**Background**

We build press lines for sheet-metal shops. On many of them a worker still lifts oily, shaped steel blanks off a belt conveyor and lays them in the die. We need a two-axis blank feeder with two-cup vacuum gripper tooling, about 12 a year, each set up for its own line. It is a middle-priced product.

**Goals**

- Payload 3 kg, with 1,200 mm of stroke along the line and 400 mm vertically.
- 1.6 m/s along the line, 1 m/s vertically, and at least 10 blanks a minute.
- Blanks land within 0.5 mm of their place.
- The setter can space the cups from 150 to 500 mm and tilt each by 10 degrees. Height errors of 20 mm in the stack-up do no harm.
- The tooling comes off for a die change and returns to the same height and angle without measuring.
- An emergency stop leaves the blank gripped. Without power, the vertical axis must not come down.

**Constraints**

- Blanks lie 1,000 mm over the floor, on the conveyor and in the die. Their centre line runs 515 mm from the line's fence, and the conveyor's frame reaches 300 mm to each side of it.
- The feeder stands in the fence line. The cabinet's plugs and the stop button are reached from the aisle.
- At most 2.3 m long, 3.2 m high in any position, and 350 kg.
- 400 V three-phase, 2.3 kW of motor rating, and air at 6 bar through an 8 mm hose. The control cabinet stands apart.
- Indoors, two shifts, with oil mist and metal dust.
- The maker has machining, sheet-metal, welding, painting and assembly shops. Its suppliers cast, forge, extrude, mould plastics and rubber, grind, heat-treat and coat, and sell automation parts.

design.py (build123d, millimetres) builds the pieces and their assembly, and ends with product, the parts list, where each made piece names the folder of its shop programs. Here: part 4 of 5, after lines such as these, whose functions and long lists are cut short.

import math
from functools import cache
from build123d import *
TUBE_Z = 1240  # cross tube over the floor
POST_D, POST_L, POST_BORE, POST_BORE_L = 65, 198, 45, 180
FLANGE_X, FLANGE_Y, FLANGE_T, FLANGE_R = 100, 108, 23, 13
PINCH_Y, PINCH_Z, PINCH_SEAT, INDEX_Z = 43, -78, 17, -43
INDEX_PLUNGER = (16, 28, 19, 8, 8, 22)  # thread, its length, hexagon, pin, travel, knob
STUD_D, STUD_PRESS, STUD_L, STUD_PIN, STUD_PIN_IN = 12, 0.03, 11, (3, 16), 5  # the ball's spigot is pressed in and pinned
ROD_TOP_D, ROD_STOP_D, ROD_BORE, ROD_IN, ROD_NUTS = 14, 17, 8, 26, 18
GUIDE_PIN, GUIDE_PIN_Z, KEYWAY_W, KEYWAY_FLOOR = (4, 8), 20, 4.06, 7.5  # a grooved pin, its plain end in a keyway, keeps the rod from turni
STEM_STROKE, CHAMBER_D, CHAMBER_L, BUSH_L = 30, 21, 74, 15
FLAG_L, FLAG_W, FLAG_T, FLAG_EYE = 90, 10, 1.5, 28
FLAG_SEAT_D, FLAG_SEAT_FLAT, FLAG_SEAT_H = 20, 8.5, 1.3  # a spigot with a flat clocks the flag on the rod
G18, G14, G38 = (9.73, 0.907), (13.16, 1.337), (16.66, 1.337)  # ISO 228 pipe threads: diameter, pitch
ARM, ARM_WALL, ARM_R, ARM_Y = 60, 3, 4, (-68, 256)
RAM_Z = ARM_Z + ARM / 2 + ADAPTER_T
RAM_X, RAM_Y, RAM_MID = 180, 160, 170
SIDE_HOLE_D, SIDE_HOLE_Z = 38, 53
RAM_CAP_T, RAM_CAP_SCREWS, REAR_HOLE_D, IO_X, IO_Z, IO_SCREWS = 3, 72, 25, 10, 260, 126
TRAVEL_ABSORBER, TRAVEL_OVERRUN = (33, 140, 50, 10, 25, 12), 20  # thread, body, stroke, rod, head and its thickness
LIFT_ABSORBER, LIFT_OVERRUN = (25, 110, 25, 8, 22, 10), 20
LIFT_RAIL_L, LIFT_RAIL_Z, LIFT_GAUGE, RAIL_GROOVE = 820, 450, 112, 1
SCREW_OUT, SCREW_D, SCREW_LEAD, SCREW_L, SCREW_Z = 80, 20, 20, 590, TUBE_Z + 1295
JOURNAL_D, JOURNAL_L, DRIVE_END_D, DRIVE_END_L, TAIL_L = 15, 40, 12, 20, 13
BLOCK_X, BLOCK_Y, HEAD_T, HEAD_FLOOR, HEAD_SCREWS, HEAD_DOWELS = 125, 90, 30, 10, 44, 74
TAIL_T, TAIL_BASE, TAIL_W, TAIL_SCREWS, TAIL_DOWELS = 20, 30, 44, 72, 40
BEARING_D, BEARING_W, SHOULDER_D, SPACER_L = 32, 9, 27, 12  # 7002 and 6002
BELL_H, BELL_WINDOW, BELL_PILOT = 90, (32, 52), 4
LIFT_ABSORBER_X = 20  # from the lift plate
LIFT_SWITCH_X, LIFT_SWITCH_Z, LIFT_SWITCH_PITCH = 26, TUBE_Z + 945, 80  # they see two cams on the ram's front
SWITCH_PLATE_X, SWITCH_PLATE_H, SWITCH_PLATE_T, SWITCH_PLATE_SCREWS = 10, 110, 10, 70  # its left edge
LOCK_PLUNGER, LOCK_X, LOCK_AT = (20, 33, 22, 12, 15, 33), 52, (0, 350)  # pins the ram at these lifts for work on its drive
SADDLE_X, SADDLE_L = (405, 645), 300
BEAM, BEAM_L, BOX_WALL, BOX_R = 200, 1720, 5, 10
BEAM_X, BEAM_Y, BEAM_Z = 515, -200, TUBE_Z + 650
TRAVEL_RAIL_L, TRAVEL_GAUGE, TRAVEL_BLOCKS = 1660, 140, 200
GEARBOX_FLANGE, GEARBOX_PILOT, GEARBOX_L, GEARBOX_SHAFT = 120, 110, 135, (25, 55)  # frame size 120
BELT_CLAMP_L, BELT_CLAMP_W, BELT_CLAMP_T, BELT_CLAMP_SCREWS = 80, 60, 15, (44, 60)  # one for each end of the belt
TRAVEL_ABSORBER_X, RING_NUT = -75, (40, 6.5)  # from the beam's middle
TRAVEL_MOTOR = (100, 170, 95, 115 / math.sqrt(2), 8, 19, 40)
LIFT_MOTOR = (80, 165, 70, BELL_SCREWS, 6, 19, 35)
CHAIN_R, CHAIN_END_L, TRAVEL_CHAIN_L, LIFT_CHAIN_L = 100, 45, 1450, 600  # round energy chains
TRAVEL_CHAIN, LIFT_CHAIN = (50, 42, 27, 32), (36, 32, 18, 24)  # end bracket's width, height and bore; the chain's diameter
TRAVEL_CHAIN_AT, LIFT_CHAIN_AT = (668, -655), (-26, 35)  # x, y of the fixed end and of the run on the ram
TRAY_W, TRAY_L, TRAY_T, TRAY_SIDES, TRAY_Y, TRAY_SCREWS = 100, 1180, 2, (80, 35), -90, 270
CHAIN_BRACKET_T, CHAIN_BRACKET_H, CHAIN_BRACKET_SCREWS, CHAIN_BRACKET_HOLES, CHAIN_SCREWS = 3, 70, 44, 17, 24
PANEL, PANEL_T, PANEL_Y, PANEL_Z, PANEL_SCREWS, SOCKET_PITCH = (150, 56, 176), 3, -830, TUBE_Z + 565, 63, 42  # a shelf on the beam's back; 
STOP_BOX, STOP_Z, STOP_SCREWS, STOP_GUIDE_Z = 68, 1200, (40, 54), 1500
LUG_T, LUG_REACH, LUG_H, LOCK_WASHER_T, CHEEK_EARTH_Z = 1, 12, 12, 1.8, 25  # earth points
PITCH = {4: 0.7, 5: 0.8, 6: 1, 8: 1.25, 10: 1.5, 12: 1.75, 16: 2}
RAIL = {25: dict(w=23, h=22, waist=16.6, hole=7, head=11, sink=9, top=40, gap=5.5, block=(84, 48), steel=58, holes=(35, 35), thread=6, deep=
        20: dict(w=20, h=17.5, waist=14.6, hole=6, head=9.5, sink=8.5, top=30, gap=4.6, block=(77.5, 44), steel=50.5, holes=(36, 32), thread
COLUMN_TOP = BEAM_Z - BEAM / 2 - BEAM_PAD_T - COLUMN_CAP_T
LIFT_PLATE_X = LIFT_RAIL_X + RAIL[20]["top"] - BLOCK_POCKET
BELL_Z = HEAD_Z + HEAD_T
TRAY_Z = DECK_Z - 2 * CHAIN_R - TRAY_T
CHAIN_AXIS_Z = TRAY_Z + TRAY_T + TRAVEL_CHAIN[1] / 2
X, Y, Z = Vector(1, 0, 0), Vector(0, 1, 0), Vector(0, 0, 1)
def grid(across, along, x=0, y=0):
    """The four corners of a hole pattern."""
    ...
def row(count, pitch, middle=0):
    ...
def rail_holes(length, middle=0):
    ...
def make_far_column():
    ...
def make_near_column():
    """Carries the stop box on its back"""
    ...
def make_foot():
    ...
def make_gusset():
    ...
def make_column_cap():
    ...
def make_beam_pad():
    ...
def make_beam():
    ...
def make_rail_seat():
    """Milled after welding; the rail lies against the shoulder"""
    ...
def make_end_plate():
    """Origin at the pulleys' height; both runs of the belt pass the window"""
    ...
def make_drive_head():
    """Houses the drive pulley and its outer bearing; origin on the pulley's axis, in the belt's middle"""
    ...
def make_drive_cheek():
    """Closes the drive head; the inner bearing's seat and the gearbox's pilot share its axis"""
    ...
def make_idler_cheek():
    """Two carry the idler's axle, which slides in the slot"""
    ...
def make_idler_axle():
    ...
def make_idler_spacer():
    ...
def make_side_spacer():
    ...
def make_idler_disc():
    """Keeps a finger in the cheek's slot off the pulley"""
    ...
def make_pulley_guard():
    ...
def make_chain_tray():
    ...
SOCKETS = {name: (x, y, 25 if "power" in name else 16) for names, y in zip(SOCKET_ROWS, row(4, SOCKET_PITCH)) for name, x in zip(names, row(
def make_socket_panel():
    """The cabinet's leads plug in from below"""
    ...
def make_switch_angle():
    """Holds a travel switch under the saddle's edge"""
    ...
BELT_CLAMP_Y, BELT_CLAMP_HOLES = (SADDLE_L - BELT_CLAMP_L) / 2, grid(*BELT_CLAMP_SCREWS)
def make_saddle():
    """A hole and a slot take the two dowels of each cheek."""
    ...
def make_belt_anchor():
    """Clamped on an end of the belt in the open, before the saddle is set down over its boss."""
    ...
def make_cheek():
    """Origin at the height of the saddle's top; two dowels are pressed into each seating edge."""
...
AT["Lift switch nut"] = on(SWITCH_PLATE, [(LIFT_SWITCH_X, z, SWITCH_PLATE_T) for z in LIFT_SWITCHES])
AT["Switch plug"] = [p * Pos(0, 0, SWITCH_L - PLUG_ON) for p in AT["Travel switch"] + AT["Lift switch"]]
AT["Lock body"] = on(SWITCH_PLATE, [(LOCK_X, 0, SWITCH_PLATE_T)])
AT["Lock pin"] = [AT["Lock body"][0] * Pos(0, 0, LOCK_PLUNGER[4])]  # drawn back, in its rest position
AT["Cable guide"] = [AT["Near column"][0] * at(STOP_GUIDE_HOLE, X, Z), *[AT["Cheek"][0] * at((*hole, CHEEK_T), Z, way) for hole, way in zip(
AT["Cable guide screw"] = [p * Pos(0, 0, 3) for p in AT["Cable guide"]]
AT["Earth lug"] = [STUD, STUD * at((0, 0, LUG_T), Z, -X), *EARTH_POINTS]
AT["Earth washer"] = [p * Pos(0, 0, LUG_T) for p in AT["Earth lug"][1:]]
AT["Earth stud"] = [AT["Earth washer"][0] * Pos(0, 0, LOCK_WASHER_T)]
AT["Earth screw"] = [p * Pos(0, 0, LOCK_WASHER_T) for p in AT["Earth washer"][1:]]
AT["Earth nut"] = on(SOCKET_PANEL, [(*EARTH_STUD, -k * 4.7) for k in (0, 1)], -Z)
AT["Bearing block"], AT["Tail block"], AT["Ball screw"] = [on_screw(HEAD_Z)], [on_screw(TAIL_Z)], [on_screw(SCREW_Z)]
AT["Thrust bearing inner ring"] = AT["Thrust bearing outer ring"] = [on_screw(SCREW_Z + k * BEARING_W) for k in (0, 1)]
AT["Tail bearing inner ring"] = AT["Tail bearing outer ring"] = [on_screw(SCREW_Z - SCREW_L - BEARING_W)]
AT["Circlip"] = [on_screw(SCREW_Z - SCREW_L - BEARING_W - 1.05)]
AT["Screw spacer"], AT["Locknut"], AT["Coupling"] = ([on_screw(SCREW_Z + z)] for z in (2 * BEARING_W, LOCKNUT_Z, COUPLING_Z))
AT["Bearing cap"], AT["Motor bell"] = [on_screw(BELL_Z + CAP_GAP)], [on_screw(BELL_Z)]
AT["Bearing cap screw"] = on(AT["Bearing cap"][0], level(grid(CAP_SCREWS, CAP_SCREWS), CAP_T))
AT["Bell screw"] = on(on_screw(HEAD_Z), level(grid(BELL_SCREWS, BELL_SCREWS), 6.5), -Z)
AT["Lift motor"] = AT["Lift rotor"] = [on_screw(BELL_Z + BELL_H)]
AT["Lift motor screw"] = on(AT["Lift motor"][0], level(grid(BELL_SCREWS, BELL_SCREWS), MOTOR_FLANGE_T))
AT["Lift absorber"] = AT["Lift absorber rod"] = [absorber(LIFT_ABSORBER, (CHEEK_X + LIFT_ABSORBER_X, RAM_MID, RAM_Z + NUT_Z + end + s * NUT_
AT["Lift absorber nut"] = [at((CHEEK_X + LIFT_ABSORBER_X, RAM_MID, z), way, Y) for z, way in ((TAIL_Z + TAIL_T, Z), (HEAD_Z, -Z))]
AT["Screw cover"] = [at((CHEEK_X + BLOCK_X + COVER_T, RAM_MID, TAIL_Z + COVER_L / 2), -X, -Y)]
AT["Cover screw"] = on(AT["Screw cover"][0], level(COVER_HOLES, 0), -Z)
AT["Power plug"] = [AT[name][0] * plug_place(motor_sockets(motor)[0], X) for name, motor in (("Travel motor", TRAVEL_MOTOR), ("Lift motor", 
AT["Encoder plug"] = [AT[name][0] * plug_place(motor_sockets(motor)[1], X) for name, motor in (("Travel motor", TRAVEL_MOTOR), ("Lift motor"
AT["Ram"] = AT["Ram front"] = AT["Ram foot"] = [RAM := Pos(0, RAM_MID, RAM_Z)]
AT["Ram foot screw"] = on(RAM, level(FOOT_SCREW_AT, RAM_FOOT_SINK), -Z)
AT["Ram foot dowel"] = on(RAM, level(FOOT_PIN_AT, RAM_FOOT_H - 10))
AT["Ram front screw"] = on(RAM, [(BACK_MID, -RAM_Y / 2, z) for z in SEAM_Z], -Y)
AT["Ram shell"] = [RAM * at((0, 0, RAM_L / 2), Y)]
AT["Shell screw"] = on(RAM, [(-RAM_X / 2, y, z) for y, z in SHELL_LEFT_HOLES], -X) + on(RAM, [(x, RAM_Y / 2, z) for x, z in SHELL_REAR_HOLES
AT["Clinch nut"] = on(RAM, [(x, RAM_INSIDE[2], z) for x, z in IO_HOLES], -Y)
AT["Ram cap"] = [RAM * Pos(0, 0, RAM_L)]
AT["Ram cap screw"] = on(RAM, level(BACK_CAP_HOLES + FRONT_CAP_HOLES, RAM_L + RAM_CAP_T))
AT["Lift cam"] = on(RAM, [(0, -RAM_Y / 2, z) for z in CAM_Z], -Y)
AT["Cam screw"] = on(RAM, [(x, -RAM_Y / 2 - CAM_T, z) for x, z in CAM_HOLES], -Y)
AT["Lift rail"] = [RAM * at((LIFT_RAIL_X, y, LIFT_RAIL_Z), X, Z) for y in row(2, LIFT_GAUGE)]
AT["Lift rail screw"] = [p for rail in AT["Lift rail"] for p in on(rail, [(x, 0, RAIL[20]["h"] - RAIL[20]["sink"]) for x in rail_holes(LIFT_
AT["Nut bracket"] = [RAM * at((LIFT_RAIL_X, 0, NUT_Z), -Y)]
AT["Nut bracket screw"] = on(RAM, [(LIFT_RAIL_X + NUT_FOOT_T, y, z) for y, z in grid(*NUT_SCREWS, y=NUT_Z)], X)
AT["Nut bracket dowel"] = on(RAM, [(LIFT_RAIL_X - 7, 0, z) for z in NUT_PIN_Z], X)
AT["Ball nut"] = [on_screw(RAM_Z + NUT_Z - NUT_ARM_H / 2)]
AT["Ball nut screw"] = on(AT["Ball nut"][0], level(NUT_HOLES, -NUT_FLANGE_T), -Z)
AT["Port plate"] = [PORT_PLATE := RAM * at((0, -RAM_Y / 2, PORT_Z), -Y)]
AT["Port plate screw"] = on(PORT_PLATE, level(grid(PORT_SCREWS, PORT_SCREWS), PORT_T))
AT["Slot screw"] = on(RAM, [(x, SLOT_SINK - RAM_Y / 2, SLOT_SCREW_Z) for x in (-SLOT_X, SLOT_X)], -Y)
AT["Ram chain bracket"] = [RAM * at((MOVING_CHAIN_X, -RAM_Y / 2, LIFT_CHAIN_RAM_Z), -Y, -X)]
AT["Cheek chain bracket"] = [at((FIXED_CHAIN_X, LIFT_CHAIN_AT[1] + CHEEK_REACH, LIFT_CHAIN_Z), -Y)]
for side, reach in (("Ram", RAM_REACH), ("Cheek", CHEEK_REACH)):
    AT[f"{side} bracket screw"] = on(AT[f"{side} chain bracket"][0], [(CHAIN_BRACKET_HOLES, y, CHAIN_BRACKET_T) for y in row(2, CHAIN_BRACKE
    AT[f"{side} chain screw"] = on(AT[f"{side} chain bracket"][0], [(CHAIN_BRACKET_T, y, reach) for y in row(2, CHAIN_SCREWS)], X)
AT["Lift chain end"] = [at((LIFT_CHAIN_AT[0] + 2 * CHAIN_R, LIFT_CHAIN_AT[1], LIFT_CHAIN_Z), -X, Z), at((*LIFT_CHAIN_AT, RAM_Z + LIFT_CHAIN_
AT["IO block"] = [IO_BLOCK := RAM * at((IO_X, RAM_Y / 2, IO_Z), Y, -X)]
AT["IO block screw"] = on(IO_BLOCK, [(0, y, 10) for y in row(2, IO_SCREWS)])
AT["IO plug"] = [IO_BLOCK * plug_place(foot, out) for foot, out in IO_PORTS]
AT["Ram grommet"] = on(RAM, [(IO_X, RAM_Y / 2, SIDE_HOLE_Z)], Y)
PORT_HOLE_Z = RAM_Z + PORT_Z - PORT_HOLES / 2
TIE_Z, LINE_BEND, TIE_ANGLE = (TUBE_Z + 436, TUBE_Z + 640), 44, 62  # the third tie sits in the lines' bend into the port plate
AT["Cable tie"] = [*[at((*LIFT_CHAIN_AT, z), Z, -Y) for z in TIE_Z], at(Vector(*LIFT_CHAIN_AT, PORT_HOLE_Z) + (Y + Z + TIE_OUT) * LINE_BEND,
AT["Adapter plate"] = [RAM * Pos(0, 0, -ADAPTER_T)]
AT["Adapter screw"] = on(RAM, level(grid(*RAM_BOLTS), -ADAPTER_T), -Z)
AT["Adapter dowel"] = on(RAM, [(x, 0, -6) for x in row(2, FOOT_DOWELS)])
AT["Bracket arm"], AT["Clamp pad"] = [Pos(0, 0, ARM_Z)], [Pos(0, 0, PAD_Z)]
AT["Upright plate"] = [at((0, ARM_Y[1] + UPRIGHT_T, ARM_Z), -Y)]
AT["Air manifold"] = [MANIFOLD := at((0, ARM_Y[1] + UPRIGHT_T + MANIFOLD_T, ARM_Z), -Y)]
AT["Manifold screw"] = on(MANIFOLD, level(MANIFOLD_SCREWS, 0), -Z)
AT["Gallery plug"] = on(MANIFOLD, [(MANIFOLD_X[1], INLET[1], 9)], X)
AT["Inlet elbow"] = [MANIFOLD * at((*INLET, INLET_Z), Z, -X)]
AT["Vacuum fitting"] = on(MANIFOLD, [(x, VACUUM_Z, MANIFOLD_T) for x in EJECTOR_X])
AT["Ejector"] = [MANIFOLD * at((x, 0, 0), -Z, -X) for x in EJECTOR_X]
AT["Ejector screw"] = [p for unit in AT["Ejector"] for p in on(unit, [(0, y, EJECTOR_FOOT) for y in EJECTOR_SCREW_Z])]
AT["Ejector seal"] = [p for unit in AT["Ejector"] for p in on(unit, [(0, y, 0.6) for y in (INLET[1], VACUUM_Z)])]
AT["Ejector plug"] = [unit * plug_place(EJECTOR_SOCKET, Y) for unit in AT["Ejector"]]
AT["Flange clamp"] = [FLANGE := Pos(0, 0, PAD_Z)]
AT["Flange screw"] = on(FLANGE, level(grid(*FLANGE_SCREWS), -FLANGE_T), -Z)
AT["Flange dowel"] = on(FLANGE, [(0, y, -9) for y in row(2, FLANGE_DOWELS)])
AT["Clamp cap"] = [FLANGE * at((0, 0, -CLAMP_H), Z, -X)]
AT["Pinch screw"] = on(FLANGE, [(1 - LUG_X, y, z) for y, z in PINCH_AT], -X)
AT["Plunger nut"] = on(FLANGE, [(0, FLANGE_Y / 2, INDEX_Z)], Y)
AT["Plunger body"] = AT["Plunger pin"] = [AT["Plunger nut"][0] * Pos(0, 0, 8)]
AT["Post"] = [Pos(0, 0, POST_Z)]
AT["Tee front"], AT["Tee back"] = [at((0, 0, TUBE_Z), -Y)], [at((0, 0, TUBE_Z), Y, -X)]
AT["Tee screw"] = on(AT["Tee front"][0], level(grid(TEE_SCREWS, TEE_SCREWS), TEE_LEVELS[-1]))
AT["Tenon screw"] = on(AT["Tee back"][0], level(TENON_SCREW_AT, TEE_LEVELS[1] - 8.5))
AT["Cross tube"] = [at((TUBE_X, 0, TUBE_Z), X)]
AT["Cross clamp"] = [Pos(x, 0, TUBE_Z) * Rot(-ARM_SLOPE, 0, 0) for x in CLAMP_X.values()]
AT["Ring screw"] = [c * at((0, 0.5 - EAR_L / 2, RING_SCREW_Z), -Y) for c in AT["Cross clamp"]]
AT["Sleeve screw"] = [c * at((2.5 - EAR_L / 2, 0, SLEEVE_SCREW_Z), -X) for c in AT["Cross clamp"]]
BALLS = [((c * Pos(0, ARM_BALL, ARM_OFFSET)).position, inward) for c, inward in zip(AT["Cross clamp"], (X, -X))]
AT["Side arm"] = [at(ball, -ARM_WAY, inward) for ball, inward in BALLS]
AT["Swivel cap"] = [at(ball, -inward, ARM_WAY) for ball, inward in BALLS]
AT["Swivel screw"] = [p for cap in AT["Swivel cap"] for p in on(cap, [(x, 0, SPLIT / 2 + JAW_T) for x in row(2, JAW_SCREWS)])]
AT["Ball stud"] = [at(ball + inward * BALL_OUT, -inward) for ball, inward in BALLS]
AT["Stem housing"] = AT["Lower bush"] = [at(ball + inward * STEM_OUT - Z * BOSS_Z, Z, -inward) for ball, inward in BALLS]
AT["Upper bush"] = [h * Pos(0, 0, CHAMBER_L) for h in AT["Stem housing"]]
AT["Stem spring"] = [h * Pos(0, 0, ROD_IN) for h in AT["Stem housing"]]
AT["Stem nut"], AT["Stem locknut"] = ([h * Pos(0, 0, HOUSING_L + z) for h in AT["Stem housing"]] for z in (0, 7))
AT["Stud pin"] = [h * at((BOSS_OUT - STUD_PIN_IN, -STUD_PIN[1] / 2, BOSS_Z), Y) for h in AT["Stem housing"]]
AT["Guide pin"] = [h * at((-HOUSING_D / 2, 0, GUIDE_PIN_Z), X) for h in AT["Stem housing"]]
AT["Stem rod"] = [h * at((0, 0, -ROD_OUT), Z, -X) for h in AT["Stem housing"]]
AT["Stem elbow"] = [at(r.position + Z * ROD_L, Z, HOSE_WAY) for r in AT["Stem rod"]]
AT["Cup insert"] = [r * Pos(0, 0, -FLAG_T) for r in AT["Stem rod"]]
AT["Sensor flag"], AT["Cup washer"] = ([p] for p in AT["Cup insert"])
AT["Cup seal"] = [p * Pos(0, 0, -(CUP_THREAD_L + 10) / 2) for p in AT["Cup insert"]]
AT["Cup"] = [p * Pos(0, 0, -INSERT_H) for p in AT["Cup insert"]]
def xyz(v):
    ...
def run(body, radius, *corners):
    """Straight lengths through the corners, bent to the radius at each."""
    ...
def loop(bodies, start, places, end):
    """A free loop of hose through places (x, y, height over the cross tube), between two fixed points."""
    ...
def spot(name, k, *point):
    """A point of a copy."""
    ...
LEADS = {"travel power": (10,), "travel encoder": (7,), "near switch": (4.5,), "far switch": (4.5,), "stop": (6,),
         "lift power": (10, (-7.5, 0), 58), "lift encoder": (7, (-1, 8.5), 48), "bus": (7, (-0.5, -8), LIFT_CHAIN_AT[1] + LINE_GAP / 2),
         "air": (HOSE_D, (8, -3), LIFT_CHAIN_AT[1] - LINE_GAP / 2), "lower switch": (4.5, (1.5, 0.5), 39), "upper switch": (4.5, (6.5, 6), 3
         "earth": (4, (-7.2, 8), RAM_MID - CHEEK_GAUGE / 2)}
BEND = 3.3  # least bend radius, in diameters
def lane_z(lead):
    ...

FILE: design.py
def chain(name, length, bodies, shift=(0, 0, 0), inward=0):
    """Through an energy chain, from the face of its fixed end round the bend to that of its moving end."""
    fixed, moving = (spot(name, k, CHAIN_END_L / 2, 0, 0) for k in (0, 1))
    way, across = AT[name][0].x_axis.direction, AT[name][0].z_axis.direction
    ahead = (length - math.pi * CHAIN_R + (moving - fixed).dot(way)) / 2
    centre, r = fixed + way * ahead + across * CHAIN_R, CHAIN_R - inward
    points = [(fixed + across * inward, way), (centre - across * r, way), (centre + way * r, across), (centre + across * r, -way), (moving - across * inward, -way)]
    return [[bodies[k > 0], xyz(point + Vector(shift)), xyz(heading)] for k, (point, heading) in enumerate(points)]


def travel_chain(across=0, up=0):
    return chain("Travel chain end", TRAVEL_CHAIN_L, ("frame", "carriage"), (across, 0, 0), up)


def lift_chain(across=0):
    return chain("Lift chain end", LIFT_CHAIN_L, ("carriage", "ram"), (0, across, 0))


def lug_end(k):
    return spot("Earth lug", k, LUG_REACH, 0, 4)


def from_the_panel(lead, z, *onward):
    """Up from the lead's socket to z, and on."""
    start = lug_end(1) if lead == "earth" else (SOCKET_PANEL * Pos(*SOCKETS[lead][:2], PANEL_T + SOCKET_TAIL - 5)).position
    return run("frame", BEND * LEADS[lead][0], start, (start.X, start.Y, z), *onward)


def to_the_carriage(lead, *onward):
    """Through the travel chain and along the near cheek."""
    d, (across, up), y = LEADS[lead]
    x, z, links = TRAVEL_CHAIN_AT[0] + across, CHAIN_AXIS_Z + up, travel_chain(across, up)
    frame = from_the_panel(lead, z, (x, TRAVEL_CHAIN_AT[1] - CHAIN_END_L, z), links[0][1])
    return frame + links[1:-1] + run("carriage", BEND * d, links[-1][1], (x, y, lane_z(lead)), *onward)


def to_the_ram(lead, radius, *onward):
    """On through the lift chain, and down the ram's front."""
    links = lift_chain(LEADS[lead][2] - LIFT_CHAIN_AT[1])
    x, y, _ = links[0][1]
    return to_the_carriage(lead, (x, y, lane_z(lead)), links[0][1]) + links[1:-1] + run("ram", radius, links[-1][1], *onward)


def plug_end(name, k):
    return spot(name, k, 0, 0, (POWER_PLUG if name == "Power plug" else SIGNAL_PLUG)[2] - 9)


def travel_motor_lead(lead, plug):
    end = plug_end(plug, 0)
    return from_the_panel(lead, end.Z, end + Y * 50, end)


def lift_motor_lead(lead, plug, x):
    end, y = plug_end(plug, 1), LEADS[lead][2]
    return to_the_carriage(lead, (x, y, lane_z(lead)), (x, y, SCREW_Z), (x, end.Y, BELL_Z + BELL_H), (x, end.Y, end.Z), end)


def travel_switch_lead(lead, k):
    """The far one lies in the tray, beside the chain."""
    end, z = plug_end("Switch plug", k), TRAY_Z + TRAY_T + LEADS[lead][0]
    return from_the_panel(lead, z, *[(end.X, PANEL_Y + SOCKET_PITCH / 2, z)] * k, (end.X, end.Y, z), end)


def lift_switch_lead(lead, k, behind):
    """Under the switch plate, and up behind the plug."""
    end, z = plug_end("Switch plug", k), lane_z(lead)
    return to_the_carriage(lead, (LIFT_PLATE_X, LEADS[lead][2], z), (end.X, end.Y - behind, z), end - Y * behind, end)


def stop_lead():
    """Over the panel's edge, and down the column's back."""
    end, x, y, z = plug_end("Stop plug", 0), BEAM_X + BEAM / 2 + SOCKETS["stop"][0], PANEL_Y + PANEL[2] / 2 + 20, PANEL_Z + 45
    return from_the_panel("stop", z, (x, y, z), (x, y, COLUMN_TOP), (end.X, end.Y, STOP_GUIDE_Z + 100), end)


def beam_earth():
    start, end = lug_end(0), lug_end(2)
    return run("frame", BEND * LEADS["earth"][0], start, (start.X, start.Y, end.Z), end)


AIR_LOOP = [(-121, 171, 352), (-144, 192, 320), (-149, 214, 288), (-129, 232, 265)]
HOSE_LOOPS = {"left": [(-44, -104, 252), (-83, -124, 213), (-123, -120, 166), (-148, -78, 122), (-164, -15, 77), (-181, 55, 42), (-196, 104, 23)],
              "right": [(14, -105, 273), (46, -125, 232), (106, -110, 186), (178, -66, 140), (232, -13, 92), (247, 32, 56), (238, 85, 30), (212, 132, 13)]}


def air_hose():
    x, y, z = LIFT_CHAIN_AT[0], LEADS["air"][2], PORT_HOLE_Z - LINE_GAP / 2
    side_y, side_z = RAM_MID - 7, RAM_Z + SIDE_HOLE_Z - 10
    feed = to_the_ram("air", LINE_BEND + LINE_GAP / 2, (x, y, z), (x, RAM_MID - RAM_Y / 2 + 10, z))
    feed += run("ram", 30, (x, RAM_MID - RAM_Y / 2 + 20, z), (x, side_y, z), (-RAM_X / 2, side_y, side_z))
    inlet = run("ram", 0, spot("Inlet elbow", 0, ELBOW_REACH + 4, 0, ELBOW_AXIS), spot("Inlet elbow", 0, 6, 0, ELBOW_AXIS))
    return feed + loop(("ram", "ram"), feed[-1], AIR_LOOP, inlet[0]) + inlet


def bus_cable():
    x, y, z = LIFT_CHAIN_AT[0], LEADS["bus"][2], PORT_HOLE_Z + LINE_GAP / 2
    front, end, low = RAM_MID - RAM_Y / 2, plug_end("IO plug", 2), RAM_Z + SIDE_HOLE_Z
    return to_the_ram("bus", LINE_BEND - LINE_GAP / 2, (x, y, z), (x, front + 10, z)) + run("ram", 24, (x, front + 20, z), (x, front + 40, z), (IO_X, RAM_MID + 30, low), (IO_X, end.Y, low), end)


def ejector_lead(k):
    start, end = plug_end("IO plug", k), plug_end("Ejector plug", k)
    y = start.Y + 35 + 15 * k
    return run("ram", 24, start, (start.X, y, start.Z), (end.X, y, end.Z + 130), end + Z * 50, end)


def vacuum_hose(k, side, mouth):
    """From its ejector through the arm and out of the open end, at mouth (x, height over the cross tube)."""
    start = spot("Vacuum fitting", k, 0, 0, 3.5)
    arm = run("ram", 100, start, start - Y * 60, (mouth[0], ARM_Y[0] + 60, TUBE_Z + mouth[1]), (mouth[0], ARM_Y[0] + 6, TUBE_Z + mouth[1]))
    stem = run(f"{side} stem", 0, spot("Stem elbow", k, ELBOW_REACH + 6, 0, ELBOW_AXIS), spot("Stem elbow", k, 6, 0, ELBOW_AXIS))
    return arm + loop(("ram", f"{side} stem"), arm[-1], HOSE_LOOPS[side], stem[0]) + stem


# ---------------------------------------------------------------- Words for the product's lists

def each(*names):
    return [f"{name}-{k + 1}" for name in names for k in range(len(AT[name]))]


def copy(k, *names):
    return [f"{name}-{k}" for name in names]


def two(k, name):
    return each(name)[2 * k - 2:2 * k]


def made(name, material, finish, **more):
    return {name: {"folder": name.lower().replace(" ", "_"), "material": material, "finish": finish, **more}}


def bought(names, title, finish=None, grams=None, threads=(), **more):
    entry = {"bought": title, "finish": finish, "grams": grams, "threads": list(threads), **more}
    return {name: {key: value for key, value in entry.items() if value} for name in names.split(", ")}


def thread(d, start, end, pitch=None, male=False):
    return {"male": male, "d": d, "pitch": pitch or PITCH[d], "from": xyz(start), "to": xyz(end)}


def stud(d, length, pitch=None):
    return thread(d, (0, 0, 0), (0, 0, -length), pitch, male=True)


def tapped(d, points, z, depth):
    return [thread(d, (x, y, z), (x, y, z - depth)) for x, y in points]


def socket_thread(foot, out, d):
    return thread(d, Vector(foot) + out * (BOSS_T + SOCKET_L), Vector(foot) + out * BOSS_T, 1, male=True)


def put(copies, way=None, travel=60):
    step = {"put": [copies] if isinstance(copies, str) else copies}
    return [step if way is None else {**step, "from": xyz(way), "travel": travel}]


def fit(name, travel=60, only=None, sign=1):
    """Puts copies in along their own axes; those that come the same way share a step."""
    ways = {}
    for k, place in enumerate(AT[name], 1):
        if only is None or k in only:
            ways.setdefault(tuple(xyz(place.z_axis.direction * sign)), []).append(f"{name}-{k}")
    return [step for way, copies in ways.items() for step in put(copies, way, travel)]


def group(name, steps, way=None, travel=60):
    return [{"group": name, "steps": steps}, *put(f"@{name}", way, travel)]

def column_steps(k, column):
    return put(f"Foot-{k}") + put(f"{column}-1", Z) + put([f"Gusset-{n}" for n in range(4 * k - 3, 4 * k + 1)], Z, 30) + put(f"Column cap-{k}", Z)


def rail_steps(k):
    """The blocks are pushed aside for the screws that they cover."""
    blocks = [f"Travel block-{n}" for n in (2 * k - 1, 2 * k)]
    count = len(rail_holes(TRAVEL_RAIL_L))
    screws = {f"Travel rail screw-{n + 1}": AT["Travel rail screw"][n].position.Y for n in range((k - 1) * count, k * count)}
    covered = [name for name, y in screws.items() if abs(y - RAM_MID) < SADDLE_L / 2 + 10]
    return (group(f"travel rail {k}", put(f"Travel rail-{k}") + put(blocks[0], Y, 800) + put(blocks[1], Y, 600), Z)
            + put([name for name in screws if name not in covered], Z, 30) + [{**put(covered, Z, 30)[0], "aside": {b: [0, -500, 0] for b in blocks}}])


def cheek_steps(k):
    """A cheek gets its dowels on the press, and is then set on the saddle."""
    return group(f"cheek {k}", put(f"Cheek-{k}") + put(two(k, "Saddle dowel"), -Z, 20) + put(two(k, "Plate dowel"), -X, 20), Z, 30)


def arm_steps(k, under_rod):
    """One side arm with its swivel, stem and cup."""
    inward = BALLS[k - 1][1]
    steps = put(f"Stem housing-{k}")
    for name, way, travel in (("Upper bush", -Z, 100), ("Stem spring", -Z, 90), ("Lower bush", -Z, 30), ("Stem rod", -Z, 130), ("Stem nut", Z, 30),
                              ("Stem locknut", Z, 30), ("Stem elbow", Z, 20), ("Guide pin", inward, 15)):
        steps += put(f"{name}-{k}", way, travel)
    steps += group(f"swivel {k}", put(f"Side arm-{k}") + put(f"Ball stud-{k}", -inward, 50), -inward, 30) + put(f"Stud pin-{k}", Y, 25)
    steps += put(f"Swivel cap-{k}", -inward, 30) + fit("Swivel screw", 30, (2 * k - 1, 2 * k)) + put(under_rod, -Z, 20)
    return steps + group(f"cup {k}", put(copy(k, "Cup insert", "Cup")) + put(f"Cup seal-{k}", Z, 20), -Z, 30)


def end_block_steps(k, block):
    """A block at an end of the ball screw, with its dowels and its shock absorber."""
    way = AT["Lift absorber"][k - 1].z_axis.direction
    return put(f"{block}-1") + put(two(k + 2, "Plate dowel"), -X, 20) + put(copy(k, "Lift absorber", "Lift absorber rod"), way, 120) + put(f"Lift absorber nut-{k}", way, 50)


if __name__ == "__main__":
    assembly = Compound(children=[
        *[p * make_foot() for p in AT["Foot"]],  # Foot
        *[p * make_near_column() for p in AT["Near column"]],  # Near column
        *[p * make_far_column() for p in AT["Far column"]],  # Far column
        *[p * make_gusset() for p in AT["Gusset"]],  # Gusset
        *[p * make_column_cap() for p in AT["Column cap"]],  # Column cap
        *[p * make_beam_pad() for p in AT["Beam pad"]],  # Beam pad
        *[p * make_ring(17, 30, 3) for p in AT["Beam washer"]],  # Beam washer
        *[p * make_hex_bolt(16, 35) for p in AT["Beam bolt"]],  # Beam bolt
        *[p * make_beam() for p in AT["Beam"]],  # Beam
        *[p * make_rail_seat() for p in AT["Rail seat"]],  # Rail seat
        *[p * make_end_plate() for p in AT["End plate"]],  # End plate
        *[p * make_idler_cheek() for p in AT["Idler cheek"]],  # Idler cheek
        *[p * make_rail(25, TRAVEL_RAIL_L) for p in AT["Travel rail"]],  # Travel rail
        *[p * make_cap_screw(6, 20) for p in AT["Travel rail screw"]],  # Travel rail screw
        *[p * make_rail_block(25) for p in AT["Travel block"]],  # Travel block
        *[p * make_drive_head() for p in AT["Drive head"]],  # Drive head
        *[p * make_cap_screw(10, 30) for p in AT["Drive head screw"]],  # Drive head screw
        *[p * make_dowel(6, 20) for p in AT["Drive dowel"]],  # Drive dowel
        *[p * make_drive_cheek() for p in AT["Drive cheek"]],  # Drive cheek
        *[p * make_cap_screw(8, 40) for p in AT["Drive cheek screw"]],  # Drive cheek screw
        *[p * make_gearbox_case() for p in AT["Gearbox"]],  # Gearbox
        *[p * make_gearbox_output() for p in AT["Gearbox output"]],  # Gearbox output
        *[p * make_gearbox_input() for p in AT["Gearbox input"]],  # Gearbox input
        *[p * make_cap_screw(8, 40) for p in AT["Gearbox screw"]],  # Gearbox screw
        *[p * make_nut(8, 13, 6.8) for p in AT["Gearbox nut"]],  # Gearbox nut
        *[p * make_key() for p in AT["Pulley key"]],  # Pulley key
        *[p * make_drive_pulley() for p in AT["Drive pulley"]],  # Drive pulley
        *[p * make_ring(40, 49, 15) for p in AT["Drive bearing inner ring"]],  # Drive bearing inner ring
        *[p * make_ring(49.1, 68, 15) for p in AT["Drive bearing outer ring"]],  # Drive bearing outer ring
        *[p * make_ring(*END_WASHER) for p in AT["Pulley washer"]],  # Pulley washer
        *[p * make_cap_screw(10, 60) for p in AT["Pulley screw"]],  # Pulley screw
        *[p * make_motor_case(TRAVEL_MOTOR) for p in AT["Travel motor"]],  # Travel motor
        *[p * make_motor_rotor(TRAVEL_MOTOR) for p in AT["Travel rotor"]],  # Travel rotor
        *[p * make_cap_screw(8, 25) for p in AT["Travel motor screw"]],  # Travel motor screw
        *[p * make_idler_pulley() for p in AT["Idler pulley"]],  # Idler pulley
        *[p * make_idler_axle() for p in AT["Idler axle"]],  # Idler axle
        *[p * make_ring(20, 28.6, 14) for p in AT["Idler bearing inner ring"]],  # Idler bearing inner ring
        *[p * make_ring(28.7, 47, 14) for p in AT["Idler bearing outer ring"]],  # Idler bearing outer ring
        *[p * make_idler_spacer() for p in AT["Idler spacer"]],  # Idler spacer
        *[p * make_side_spacer() for p in AT["Side spacer"]],  # Side spacer
        *[p * make_idler_disc() for p in AT["Idler disc"]],  # Idler disc
        *[p * make_threaded_rod(8, JACK_L) for p in AT["Jack rod"]],  # Jack rod
        *[p * make_nut(8, 13, 6.8) for p in AT["Jack locknut"]],  # Jack locknut
        *[p * make_nut(8, 13, 6.8) for p in AT["Inner jack nut"]],  # Inner jack nut
        *[p * make_nut(8, 13, 6.8) for p in AT["Outer jack nut"]],  # Outer jack nut
        *[p * make_belt() for p in AT["Belt"]],  # Belt
        *[p * make_pulley_guard() for p in AT["Pulley guard"]],  # Pulley guard
        *[p * make_cap_screw(5, 10) for p in AT["Guard screw"]],  # Guard screw
        *[p * make_absorber_body(TRAVEL_ABSORBER) for p in AT["Travel absorber"]],  # Travel absorber
        *[p * make_absorber_rod(TRAVEL_ABSORBER) for p in AT["Travel absorber rod"]],  # Travel absorber rod
        *[p * make_ring_nut() for p in AT["Ring nut"]],  # Ring nut
        *[p * make_switch_angle() for p in AT["Switch angle"]],  # Switch angle
        *[p * make_cap_screw(5, 8) for p in AT["Switch angle screw"]],  # Switch angle screw
        *[p * make_proximity_switch() for p in AT["Travel switch"]],  # Travel switch
        *[p * make_nut(12, 17, 4) for p in AT["Travel switch nut"]],  # Travel switch nut
        *[p * make_chain_tray() for p in AT["Chain tray"]],  # Chain tray
        *[p * make_cap_screw(5, 8) for p in AT["Tray screw"]],  # Tray screw
        *[p * make_cap_screw(5, 8) for p in AT["Tray chain screw"]],  # Tray chain screw
        *[p * make_chain_end(TRAVEL_CHAIN) for p in AT["Travel chain end"]],  # Travel chain end
        *[p * make_socket_panel() for p in AT["Socket panel"]],  # Socket panel
        *[p * make_cap_screw(5, 8) for p in AT["Panel screw"]],  # Panel screw
        *[p * make_panel_socket(25, 23) for p in AT["Power socket"]],  # Power socket
        *[p * make_panel_socket(16, 12) for p in AT["Signal socket"]],  # Signal socket
        *[p * make_air_bulkhead() for p in AT["Air bulkhead"]],  # Air bulkhead
        *[p * make_nut(25, 30, 3.5) for p in AT["Power socket nut"]],  # Power socket nut
        *[p * make_nut(16, 19, 2.8) for p in AT["Socket nut"]],  # Socket nut
        *[p * make_stop_box() for p in AT["Stop box"]],  # Stop box
        *[p * make_stop_button() for p in AT["Stop button"]],  # Stop button
        *[p * make_plug(*SIGNAL_PLUG) for p in AT["Stop plug"]],  # Stop plug
        *[p * make_cap_screw(4, 10) for p in AT["Stop box screw"]],  # Stop box screw
        *[p * make_saddle() for p in AT["Saddle"]],  # Saddle
        *[p * make_cap_screw(6, 20) for p in AT["Travel block screw"]],  # Travel block screw
        *[p * make_belt_anchor() for p in AT["Belt anchor"]],  # Belt anchor
        *[p * make_belt_clamp() for p in AT["Belt clamp"]],  # Belt clamp
        *[p * make_cap_screw(6, 25) for p in AT["Belt clamp screw"]],  # Belt clamp screw
        *[p * make_cap_screw(8, 25) for p in AT["Anchor screw"]],  # Anchor screw
        *[p * make_cap_screw(5, 20) for p in AT["Saddle chain screw"]],  # Saddle chain screw
        *[p * make_cheek() for p in AT["Cheek"]],  # Cheek
        *[p * make_cap_screw(8, 30) for p in AT["Cheek foot screw"]],  # Cheek foot screw
        *[p * make_dowel(6, 20) for p in AT["Saddle dowel"]],  # Saddle dowel
        *[p * make_lift_plate() for p in AT["Lift plate"]],  # Lift plate
        *[p * make_cap_screw(8, 35) for p in AT["Cheek front screw"]],  # Cheek front screw
        *[p * make_dowel(6, 20) for p in AT["Plate dowel"]],  # Plate dowel
        *[p * make_rail_block(20) for p in AT["Lift block"]],  # Lift block
        *[p * make_cap_screw(5, 16) for p in AT["Lift block screw"]],  # Lift block screw
        *[p * make_cap_screw(8, 45) for p in AT["Tail block screw"]],  # Tail block screw
        *[p * make_cap_screw(10, 30) for p in AT["Bearing block screw"]],  # Bearing block screw
        *[p * make_switch_plate() for p in AT["Switch plate"]],  # Switch plate
        *[p * make_cap_screw(8, 25) for p in AT["Switch plate screw"]],  # Switch plate screw
        *[p * make_proximity_switch() for p in AT["Lift switch"]],  # Lift switch
        *[p * make_nut(12, 17, 4) for p in AT["Lift switch nut"]],  # Lift switch nut
        *[p * make_plug(*SIGNAL_PLUG) for p in AT["Switch plug"]],  # Switch plug
        *[p * make_plunger_body(LOCK_PLUNGER) for p in AT["Lock body"]],  # Lock body
        *[p * make_plunger_pin(LOCK_PLUNGER) for p in AT["Lock pin"]],  # Lock pin
        *[p * make_cable_guide() for p in AT["Cable guide"]],  # Cable guide
        *[p * make_cap_screw(5, 12) for p in AT["Cable guide screw"]],  # Cable guide screw
        *[p * make_earth_lug() for p in AT["Earth lug"]],  # Earth lug
        *[p * make_ring(5.3, 10, LOCK_WASHER_T) for p in AT["Earth washer"]],  # Earth washer
        *[p * make_cap_screw(5, 20) for p in AT["Earth stud"]],  # Earth stud
        *[p * make_cap_screw(5, 8) for p in AT["Earth screw"]],  # Earth screw
        *[p * make_nut(5, 8, 4.7) for p in AT["Earth nut"]],  # Earth nut
        *[p * make_bearing_block() for p in AT["Bearing block"]],  # Bearing block
        *[p * make_tail_block() for p in AT["Tail block"]],  # Tail block
        *[p * make_ball_screw() for p in AT["Ball screw"]],  # Ball screw
        *[p * make_ring(JOURNAL_D, 20.4, BEARING_W) for p in AT["Thrust bearing inner ring"]],  # Thrust bearing inner ring
        *[p * make_ring(20.5, BEARING_D, BEARING_W) for p in AT["Thrust bearing outer ring"]],  # Thrust bearing outer ring
        *[p * make_ring(JOURNAL_D, 20.4, BEARING_W) for p in AT["Tail bearing inner ring"]],  # Tail bearing inner ring
        *[p * make_ring(20.5, BEARING_D, BEARING_W) for p in AT["Tail bearing outer ring"]],  # Tail bearing outer ring
        *[p * make_circlip() for p in AT["Circlip"]],  # Circlip
        *[p * make_screw_spacer() for p in AT["Screw spacer"]],  # Screw spacer
        *[p * make_locknut() for p in AT["Locknut"]],  # Locknut
        *[p * make_coupling() for p in AT["Coupling"]],  # Coupling
        *[p * make_bearing_cap() for p in AT["Bearing cap"]],  # Bearing cap
        *[p * make_cap_screw(4, 16) for p in AT["Bearing cap screw"]],  # Bearing cap screw
        *[p * make_motor_bell() for p in AT["Motor bell"]],  # Motor bell
        *[p * make_cap_screw(6, 35) for p in AT["Bell screw"]],  # Bell screw
        *[p * make_motor_case(LIFT_MOTOR) for p in AT["Lift motor"]],  # Lift motor
        *[p * make_motor_rotor(LIFT_MOTOR) for p in AT["Lift rotor"]],  # Lift rotor
        *[p * make_cap_screw(6, 20) for p in AT["Lift motor screw"]],  # Lift motor screw
        *[p * make_absorber_body(LIFT_ABSORBER) for p in AT["Lift absorber"]],  # Lift absorber
        *[p * make_absorber_rod(LIFT_ABSORBER) for p in AT["Lift absorber rod"]],  # Lift absorber rod
        *[p * make_nut(25, 32, 8) for p in AT["Lift absorber nut"]],  # Lift absorber nut
        *[p * make_screw_cover() for p in AT["Screw cover"]],  # Screw cover
        *[p * make_cap_screw(5, 10) for p in AT["Cover screw"]],  # Cover screw
        *[p * make_plug(*POWER_PLUG) for p in AT["Power plug"]],  # Power plug
        *[p * make_plug(*SIGNAL_PLUG) for p in AT["Encoder plug"]],  # Encoder plug
        *[p * make_ram() for p in AT["Ram"]],  # Ram
        *[p * make_ram_foot() for p in AT["Ram foot"]],  # Ram foot
        *[p * make_cap_screw(6, 30) for p in AT["Ram foot screw"]],  # Ram foot screw
        *[p * make_dowel(6, 20) for p in AT["Ram foot dowel"]],  # Ram foot dowel
        *[p * make_ram_front() for p in AT["Ram front"]],  # Ram front
        *[p * make_cap_screw(5, 25) for p in AT["Ram front screw"]],  # Ram front screw
        *[p * make_ram_shell() for p in AT["Ram shell"]],  # Ram shell
        *[p * make_cap_screw(5, 10) for p in AT["Shell screw"]],  # Shell screw
        *[p * make_clinch_nut() for p in AT["Clinch nut"]],  # Clinch nut
        *[p * make_ram_cap() for p in AT["Ram cap"]],  # Ram cap
        *[p * make_cap_screw(5, 12) for p in AT["Ram cap screw"]],  # Ram cap screw
        *[p * make_lift_cam() for p in AT["Lift cam"]],  # Lift cam
        *[p * make_cap_screw(5, 20) for p in AT["Cam screw"]],  # Cam screw
        *[p * make_rail(20, LIFT_RAIL_L) for p in AT["Lift rail"]],  # Lift rail
        *[p * make_cap_screw(5, 20) for p in AT["Lift rail screw"]],  # Lift rail screw
        *[p * make_nut_bracket() for p in AT["Nut bracket"]],  # Nut bracket
        *[p * make_cap_screw(8, 35) for p in AT["Nut bracket screw"]],  # Nut bracket screw
        *[p * make_dowel(6, 16) for p in AT["Nut bracket dowel"]],  # Nut bracket dowel
        *[p * make_ball_nut() for p in AT["Ball nut"]],  # Ball nut
        *[p * make_cap_screw(5, 20) for p in AT["Ball nut screw"]],  # Ball nut screw
        *[p * make_port_plate() for p in AT["Port plate"]],  # Port plate
        *[p * make_cap_screw(8, 20) for p in AT["Port plate screw"]],  # Port plate screw
        *[p * make_cap_screw(8, 20) for p in AT["Slot screw"]],  # Slot screw
        *[p * make_ram_chain_bracket() for p in AT["Ram chain bracket"]],  # Ram chain bracket
        *[p * make_cap_screw(6, 16) for p in AT["Ram bracket screw"]],  # Ram bracket screw
        *[p * make_cap_screw(5, 8) for p in AT["Ram chain screw"]],  # Ram chain screw
        *[p * make_cheek_chain_bracket() for p in AT["Cheek chain bracket"]],  # Cheek chain bracket
        *[p * make_cap_screw(6, 16) for p in AT["Cheek bracket screw"]],  # Cheek bracket screw
        *[p * make_cap_screw(5, 8) for p in AT["Cheek chain screw"]],  # Cheek chain screw
        *[p * make_chain_end(LIFT_CHAIN) for p in AT["Lift chain end"]],  # Lift chain end
        *[p * make_io_block() for p in AT["IO block"]],  # IO block
        *[p * make_cap_screw(4, 16) for p in AT["IO block screw"]],  # IO block screw
        *[p * make_plug(*SIGNAL_PLUG) for p in AT["IO plug"]],  # IO plug
        *[p * make_grommet() for p in AT["Ram grommet"]],  # Ram grommet
        *[p * make_cable_tie() for p in AT["Cable tie"]],  # Cable tie
        *[p * make_adapter_plate() for p in AT["Adapter plate"]],  # Adapter plate
        *[p * make_cap_screw(10, 25) for p in AT["Adapter screw"]],  # Adapter screw
        *[p * make_dowel(8, 20) for p in AT["Adapter dowel"]],  # Adapter dowel
        *[p * make_bracket_arm() for p in AT["Bracket arm"]],  # Bracket arm
        *[p * make_clamp_pad() for p in AT["Clamp pad"]],  # Clamp pad
        *[p * make_upright_plate() for p in AT["Upright plate"]],  # Upright plate
        *[p * make_air_manifold() for p in AT["Air manifold"]],  # Air manifold
        *[p * make_cap_screw(6, 30) for p in AT["Manifold screw"]],  # Manifold screw
        *[p * make_screw_plug() for p in AT["Gallery plug"]],  # Gallery plug
        *[p * make_elbow(G14[0], 16, 7) for p in AT["Inlet elbow"]],  # Inlet elbow
        *[p * make_straight_fitting() for p in AT["Vacuum fitting"]],  # Vacuum fitting
        *[p * make_ejector() for p in AT["Ejector"]],  # Ejector
        *[p * make_cap_screw(4, 30) for p in AT["Ejector screw"]],  # Ejector screw
        *[p * make_o_ring(*PORT_RING) for p in AT["Ejector seal"]],  # Ejector seal
        *[p * make_plug(*SIGNAL_PLUG) for p in AT["Ejector plug"]],  # Ejector plug
        *[p * make_flange_clamp() for p in AT["Flange clamp"]],  # Flange clamp
        *[p * make_cap_screw(12, 35) for p in AT["Flange screw"]],  # Flange screw
        *[p * make_dowel(6, 20) for p in AT["Flange dowel"]],  # Flange dowel
        *[p * make_clamp_cap() for p in AT["Clamp cap"]],  # Clamp cap
        *[p * make_cap_screw(10, 30) for p in AT["Pinch screw"]],  # Pinch screw
        *[p * make_nut(16, 24, 8) for p in AT["Plunger nut"]],  # Plunger nut
        *[p * make_plunger_body(INDEX_PLUNGER) for p in AT["Plunger body"]],  # Plunger body
        *[p * make_plunger_pin(INDEX_PLUNGER) for p in AT["Plunger pin"]],  # Plunger pin
        *[p * make_post() for p in AT["Post"]],  # Post
        *[p * make_tee_front() for p in AT["Tee front"]],  # Tee front
        *[p * make_tee_back() for p in AT["Tee back"]],  # Tee back
        *[p * make_cap_screw(10, 60) for p in AT["Tee screw"]],  # Tee screw
        *[p * make_cap_screw(8, 30) for p in AT["Tenon screw"]],  # Tenon screw
        *[p * make_cross_tube() for p in AT["Cross tube"]],  # Cross tube
        *[p * make_cross_clamp() for p in AT["Cross clamp"]],  # Cross clamp
        *[p * make_cap_screw(8, 25) for p in AT["Ring screw"]],  # Ring screw
        *[p * make_cap_screw(8, 20) for p in AT["Sleeve screw"]],  # Sleeve screw
        *[p * make_side_arm() for p in AT["Side arm"]],  # Side arm
        *[p * make_swivel_cap() for p in AT["Swivel cap"]],  # Swivel cap
        *[p * make_cap_screw(6, 20) for p in AT["Swivel screw"]],  # Swivel screw
        *[p * make_ball_stud() for p in AT["Ball stud"]],  # Ball stud

        *[p * make_spring_pin(*STUD_PIN) for p in AT["Stud pin"]],  # Stud pin
        *[p * make_stem_housing() for p in AT["Stem housing"]],  # Stem housing
        *[p * make_ring(*LOWER_BUSH, BUSH_L) for p in AT["Lower bush"]],  # Lower bush
        *[p * make_ring(*UPPER_BUSH, BUSH_L) for p in AT["Upper bush"]],  # Upper bush
        *[p * make_stem_spring() for p in AT["Stem spring"]],  # Stem spring
        *[p * make_stem_rod() for p in AT["Stem rod"]],  # Stem rod
        *[p * make_dowel(*GUIDE_PIN) for p in AT["Guide pin"]],  # Guide pin
        *[p * make_nut(ROD_TOP_D, 21, 7) for p in AT["Stem nut"]],  # Stem nut
        *[p * make_nut(ROD_TOP_D, 21, 7) for p in AT["Stem locknut"]],  # Stem locknut
        *[p * make_elbow(G18[0], 13, 6) for p in AT["Stem elbow"]],  # Stem elbow
        *[p * make_sensor_flag() for p in AT["Sensor flag"]],  # Sensor flag
        *[p * make_ring(FLAG_SEAT_D, FLAG_EYE, FLAG_T) for p in AT["Cup washer"]],  # Cup washer
        *[p * make_o_ring(11, 2) for p in AT["Cup seal"]],  # Cup seal
        *[p * make_cup_insert() for p in AT["Cup insert"]],  # Cup insert
        *[p * make_cup() for p in AT["Cup"]],  # Cup
    ])

    STEEL, SHEET, ALLOY, TURNED = "mild steel S235", "steel DC01", "aluminium 6061-T6", "free-cutting steel 11SMnPb30"
    STRONG_ALLOY, BENT_ALLOY = "aluminium 7075-T6", "aluminium 5052-H32"
    CREAM, ORANGE, BLACK, GREY, BRIGHT, ZINC = "#ddd8c8 paint", "#e2581c paint", "#1d1d20 paint", "#3b3c40 paint", "aluminium", "zinc steel"
    DARK, PLASTIC, ANODISED, HARD_ANODISED = "blackened steel", "black plastic", "#1d1d20 anodised", "#3b3c40 anodised"
    SCREWS = {
        "M4x10": ["Stop box screw"],
        "M4x16": ["Bearing cap screw", "IO block screw"],
        "M4x30": ["Ejector screw"],
        "M5x8": ["Switch angle screw", "Tray screw", "Tray chain screw", "Panel screw", "Earth screw", "Ram chain screw", "Cheek chain screw"],
        "M5x10": ["Guard screw", "Cover screw", "Shell screw"],
        "M5x12": ["Cable guide screw", "Ram cap screw"],
        "M5x16": ["Lift block screw"],
        "M5x20": ["Saddle chain screw", "Earth stud", "Cam screw", "Lift rail screw", "Ball nut screw"],
        "M5x25": ["Ram front screw"],
        "M6x16": ["Ram bracket screw", "Cheek bracket screw"],
        "M6x20": ["Travel rail screw", "Travel block screw", "Lift motor screw", "Swivel screw"],
        "M6x25": ["Belt clamp screw"],
        "M6x30": ["Ram foot screw", "Manifold screw"],
        "M6x35": ["Bell screw"],
        "M8x20": ["Port plate screw", "Slot screw", "Sleeve screw"],
        "M8x25": ["Travel motor screw", "Anchor screw", "Switch plate screw", "Ring screw"],
        "M8x30": ["Cheek foot screw", "Tenon screw"],
        "M8x35": ["Cheek front screw", "Nut bracket screw"],
        "M8x40": ["Drive cheek screw", "Gearbox screw"],
        "M8x45": ["Tail block screw"],
        "M10x25": ["Adapter screw"],
        "M10x30": ["Drive head screw", "Bearing block screw", "Pinch screw"],
        "M10x60": ["Pulley screw", "Tee screw"],
        "M12x35": ["Flange screw"],
    }
    DARK_SCREWS = ("Port plate screw", "Adapter screw")
    SIDES = ((1, "left"), (2, "right"))
    UNITS = {"gearbox": "planetary gearbox 10:1, frame size 120, 95 N m rated, 152 N m peak, with clamp hub", "screw": "ball screw 20 x 20 with flange nut SFE 2020, ends machined",
             "travel": "AC servo motor 1.5 kW 400 V 4.8 N m with absolute encoder and thermal protector",
             "lift": "AC servo motor 750 W 400 V 2.4 N m with 24 V brake 4 N m, absolute encoder and thermal protector",
             "thrust": "angular contact ball bearing 7002", "stop": "emergency stop station, 2 NC, 24 V, with M12 socket", "plunger": "index plunger M16 x 1.5, pin 8",
             "lock": "index plunger M20x1.5, pin 12, travel 15, with rest position", "drive bearing": "sealed deep groove ball bearing 6008",
             "travel absorber": "hydraulic shock absorber M33 x 1.5, stroke 50, 310 J, with return spring",
             "lift absorber": "hydraulic shock absorber M25 x 1.5, stroke 25, 136 J, with return spring",
             "cup": "bellows suction cup 80 for oily sheet, G3/8"}
    ABSORBERS = {"near absorber": ("Travel", 1, "frame", TRAVEL_ABSORBER), "far absorber": ("Travel", 2, "frame", TRAVEL_ABSORBER),
                 "lower absorber": ("Lift", 1, "carriage", LIFT_ABSORBER), "upper absorber": ("Lift", 2, "carriage", LIFT_ABSORBER)}

    product = {
        "name": "Two-axis blank feeder with two-cup vacuum tooling",
        "yearly": 12,
        "stands": False,
        "mounted": each("Foot"),  # on eight M20 anchors
        "pieces": {
            **{n: e for name in ("Foot", "Near column", "Far column", "Gusset", "Column cap", "Beam", "Beam pad", "Rail seat", "End plate", "Idler cheek")
               for n, e in made(name, STEEL, CREAM).items()},
            **{n: e for name in ("Pulley guard", "Chain tray", "Socket panel", "Switch angle", "Screw cover", "Cheek chain bracket", "Ram chain bracket") for n, e in made(name, SHEET, CREAM).items()},
            **{n: e for name in ("Drive head", "Drive cheek", "Saddle", "Belt anchor", "Cheek", "Lift plate", "Bearing cap", "Motor bell", "Ram", "Ram front", "Ram foot",
                                 "Ram cap", "Port plate", "Nut bracket", "Air manifold", "Stem housing") for n, e in made(name, ALLOY, BRIGHT).items()},
            **{n: e for name in ("Adapter plate", "Bracket arm", "Clamp pad", "Upright plate") for n, e in made(name, STEEL, ORANGE).items()},
            **{n: e for name in ("Clamp cap", "Tee front", "Tee back", "Cross clamp") for n, e in made(name, ALLOY, ANODISED).items()},
            **made("Side arm", STRONG_ALLOY, ANODISED), **made("Swivel cap", STRONG_ALLOY, ANODISED),
            **{n: e for name in ("Idler axle", "Idler spacer", "Side spacer", "Screw spacer") for n, e in made(name, TURNED, DARK).items()},
            **{n: e for name, height in (("Bearing block", HEAD_T), ("Tail block", TAIL_T)) for n, e in made(
                name, ALLOY, BRIGHT, threads=[thread(LIFT_ABSORBER[0], (LIFT_ABSORBER_X - SCREW_OUT, 0, 0), (LIFT_ABSORBER_X - SCREW_OUT, 0, height), 1.5)]).items()},
            **made("Switch plate", ALLOY, BRIGHT, threads=[thread(d, (x, y, 0), (x, y, SWITCH_PLATE_T), pitch)
                                                           for d, pitch, x, y in (*[(12, 1, LIFT_SWITCH_X, y) for y in LIFT_SWITCHES], (LOCK_PLUNGER[0], 1.5, LOCK_X, 0))]),
            **made("Flange clamp", ALLOY, ANODISED, threads=[thread(16, (0, FLANGE_Y / 2, INDEX_Z), (0, POST_D / 2, INDEX_Z), 1.5)]),
            **made("Ram shell", BENT_ALLOY, BRIGHT), **made("Lift cam", STEEL, ZINC), **made("Idler disc", SHEET, ZINC),
            **made("Cross tube", ALLOY, HARD_ANODISED), **made("Post", ALLOY, HARD_ANODISED),
            **made("Ball stud", "alloy steel 42CrMo4", ZINC),
            **made("Stem rod", "stainless steel 303", "stainless steel"),
            **made("Stem spring", "spring steel", ZINC),
            **made("Sensor flag", "stainless steel 304", "stainless steel"),

            **{name: {"bought": f"ISO4762 {size}", "finish": DARK if name in DARK_SCREWS else ZINC} for size, names in SCREWS.items() for name in names},
            **bought("Beam bolt", "ISO4017 M16x35", ZINC),
            **bought("Beam washer", "ISO7089 M16", ZINC),
            **bought("Pulley washer", "shaft end washer 10.5 x 36 x 5", DARK, 36),
            **bought("Clinch nut", "CLINCH M4"),
            **bought("Jack rod", f"ROD M8x{JACK_L}", ZINC),
            **bought("Jack locknut, Inner jack nut, Outer jack nut, Gearbox nut", "ISO4032 M8", ZINC),
            **bought("Earth nut", "ISO4032 M5", ZINC),
            **bought("Earth washer", "serrated lock washer DIN 6798 A 5.3", ZINC, 0.5),
            **bought("Earth lug", "angled ring terminal M5, 4 mm2", "nickel", 2, material="copper"),
            **bought("Stem nut, Stem locknut", "ISO4035 M14x1.5", ZINC),
            **bought("Plunger nut", "ISO4035 M16x1.5", DARK),
            **bought("Drive dowel, Saddle dowel, Plate dowel, Ram foot dowel, Flange dowel", "ISO2338 6x20"),
            **bought("Nut bracket dowel", "ISO2338 6x16"),
            **bought("Adapter dowel", "ISO2338 8x20"),
            **bought("Guide pin", "half-length taper grooved pin ISO 8745 4 x 8", "steel", 0.8),
            **bought("Stud pin", "slotted spring pin ISO 8752 3 x 16, heavy duty", DARK, 0.6),
            **bought("Pulley key", "parallel key DIN 6885 A 8 x 7 x 40", "steel", 17),
            **bought("Circlip", "circlip DIN 471 15 x 1", DARK, 1, flexible=True),
            **bought("Locknut", "self-locking bearing locknut M15 x 1", DARK, 18, [thread(JOURNAL_D, (0, 0, 0), (0, 0, 8), 1)]),
            **bought("Cup washer", "shim ring DIN 988 20 x 28 x 1.5", "stainless steel", 3),
            **bought("Cup seal", "ORING 11x2"),
            **bought("Ejector seal", "ORING 7x1.5"),
            **bought("Idler bearing inner ring, Idler bearing outer ring", "BEARING 6204"),
            **bought("Tail bearing inner ring, Tail bearing outer ring", "BEARING 6002"),
            **bought("Thrust bearing inner ring", UNITS["thrust"], "steel", 10),
            **bought("Thrust bearing outer ring", UNITS["thrust"], "steel", 20),
            **bought("Drive bearing inner ring", UNITS["drive bearing"], "steel", 65),
            **bought("Drive bearing outer ring", UNITS["drive bearing"], "steel", 125),
            **bought("Lower bush", "wrapped PTFE-lined bush 20 x 23 x 15", "bronze", 11),
            **bought("Upper bush", "wrapped PTFE-lined bush 14 x 16 x 15", "bronze", 5),
            **bought("Travel rail", "profile rail guide 25", "steel", 5330),
            **bought("Travel block", "profile rail guide 25", "steel", 510, tapped(6, grid(*RAIL[25]["holes"]), RAIL[25]["top"], RAIL[25]["deep"])),
            **bought("Lift rail", "profile rail guide 20", "steel", 1810),
            **bought("Lift block", "profile rail guide 20", "steel", 300, tapped(5, grid(*RAIL[20]["holes"]), RAIL[20]["top"], RAIL[20]["deep"])),
            **bought("Gearbox", UNITS["gearbox"], GREY, 4200, tapped(8, grid(TRAVEL_MOTOR[3], TRAVEL_MOTOR[3]), GEARBOX_L, 20)),
            **bought("Gearbox output", UNITS["gearbox"], "steel", 1900, [thread(10, (0, 0, -GEARBOX_SHAFT[1]), (0, 0, SHAFT_THREAD_L - GEARBOX_SHAFT[1]))]),
            **bought("Gearbox input", UNITS["gearbox"], "steel", 350),
            **{n: e for name, unit, motor, case, rotor in (("Travel", "travel", TRAVEL_MOTOR, 3600, 1400), ("Lift", "lift", LIFT_MOTOR, 2300, 900)) for n, e in {
                **bought(f"{name} motor", UNITS[unit], BLACK, case, [socket_thread(foot, X, plug[0]) for foot, plug in zip(motor_sockets(motor), (POWER_PLUG, SIGNAL_PLUG))]),
                **bought(f"{name} rotor", UNITS[unit], "steel", rotor)}.items()},
            **bought("Drive pulley", "steel timing pulley AT10, 32 teeth, two hubs 40, bore 25 with keyway", DARK, 2700),
            **bought("Idler pulley", "timing pulley AT10, 32 teeth, bored for two 6204", BRIGHT, 670),
            **bought("Belt", "timing belt 32 AT10, steel cord", "#e8e6dc plastic", 800, material="TPU"),
            **bought("Belt clamp", "belt clamp plate 32 AT10, 8 teeth", BRIGHT, 180, tapped(6, BELT_CLAMP_HOLES, 0, BELT_CLAMP_T)),
            **bought("Ball screw", UNITS["screw"], "steel", 1440, [thread(JOURNAL_D, (0, 0, JOURNAL_L), (0, 0, LOCKNUT_Z - 3), 1, male=True)]),
            **bought("Ball nut", UNITS["screw"], "steel", 380),
            **bought("Coupling", "jaw coupling 40 x 55 with clamp hubs 12 and 19", BRIGHT, 150),
            **{n: e for name, size, body, rod in (("Travel", TRAVEL_ABSORBER, 500, 90), ("Lift", LIFT_ABSORBER, 270, 35)) for n, e in {
                **bought(f"{name} absorber", UNITS[f"{name.lower()} absorber"], DARK, body, [stud(*size[:2], 1.5)]),
                **bought(f"{name} absorber rod", UNITS[f"{name.lower()} absorber"], "steel", rod)}.items()},
            **bought("Ring nut", "slotted lock nut M33 x 1.5", DARK, 20, [thread(TRAVEL_ABSORBER[0], (0, 0, 0), (0, 0, RING_NUT[1]), 1.5)]),
            **bought("Lift absorber nut", "lock nut M25 x 1.5, hexagon 32", DARK, 25, [thread(LIFT_ABSORBER[0], (0, 0, 0), (0, 0, 8), 1.5)]),
            **bought("Travel switch, Lift switch", "inductive proximity switch M12 x 1 with M12 connector, 24 V, 4 mm on all metals", "nickel", 20,
                     [thread(12, (0, 0, 2), (0, 0, SWITCH_L), 1, male=True)]),
            **bought("Travel switch nut, Lift switch nut", "panel nut M12 x 1", "nickel", 4, [thread(12, (0, 0, 0), (0, 0, 4), 1)]),
            **{n: e for name, size, grams in (("Travel chain end", TRAVEL_CHAIN, 60), ("Lift chain end", LIFT_CHAIN, 40)) for n, e in bought(
                name, f"slit end bracket with strain relief and brass inserts for round energy chain {size[3]}", PLASTIC, grams,
                [thread(5, (x, 0, -size[1] / 2), (x, 0, -size[2] / 2)) for x in row(2, CHAIN_SCREWS)], material="PA6-GF30").items()},
            **bought("Ram grommet", "rubber grommet for a 25 mm hole, 25 x 19, 2 mm panel", "black rubber", 3, material="rubber NBR"),
            **bought("Cable guide", "cable guide loop 30 x 50", PLASTIC, 8, material="PA6"),
            **{n: e for name, title, grams, d in (("Power socket", "rear-mounted panel socket M23, 8 poles, 630 V 20 A", 70, 25),
                                                  ("Signal socket", "rear-mounted panel socket M12, 8 poles, 30 V 2 A", 20, 16), ("Air bulkhead", "push-in bulkhead union 8", 30, 16))
               for n, e in bought(name, title, "nickel", grams, [thread(d, (0, 0, SOCKET_THREAD_L), (0, 0, 0), 1.5, male=True)]).items()},
            **bought("Power socket nut", "panel nut M25 x 1.5", "nickel", 8, [thread(25, (0, 0, 0), (0, 0, 3.5), 1.5)]),
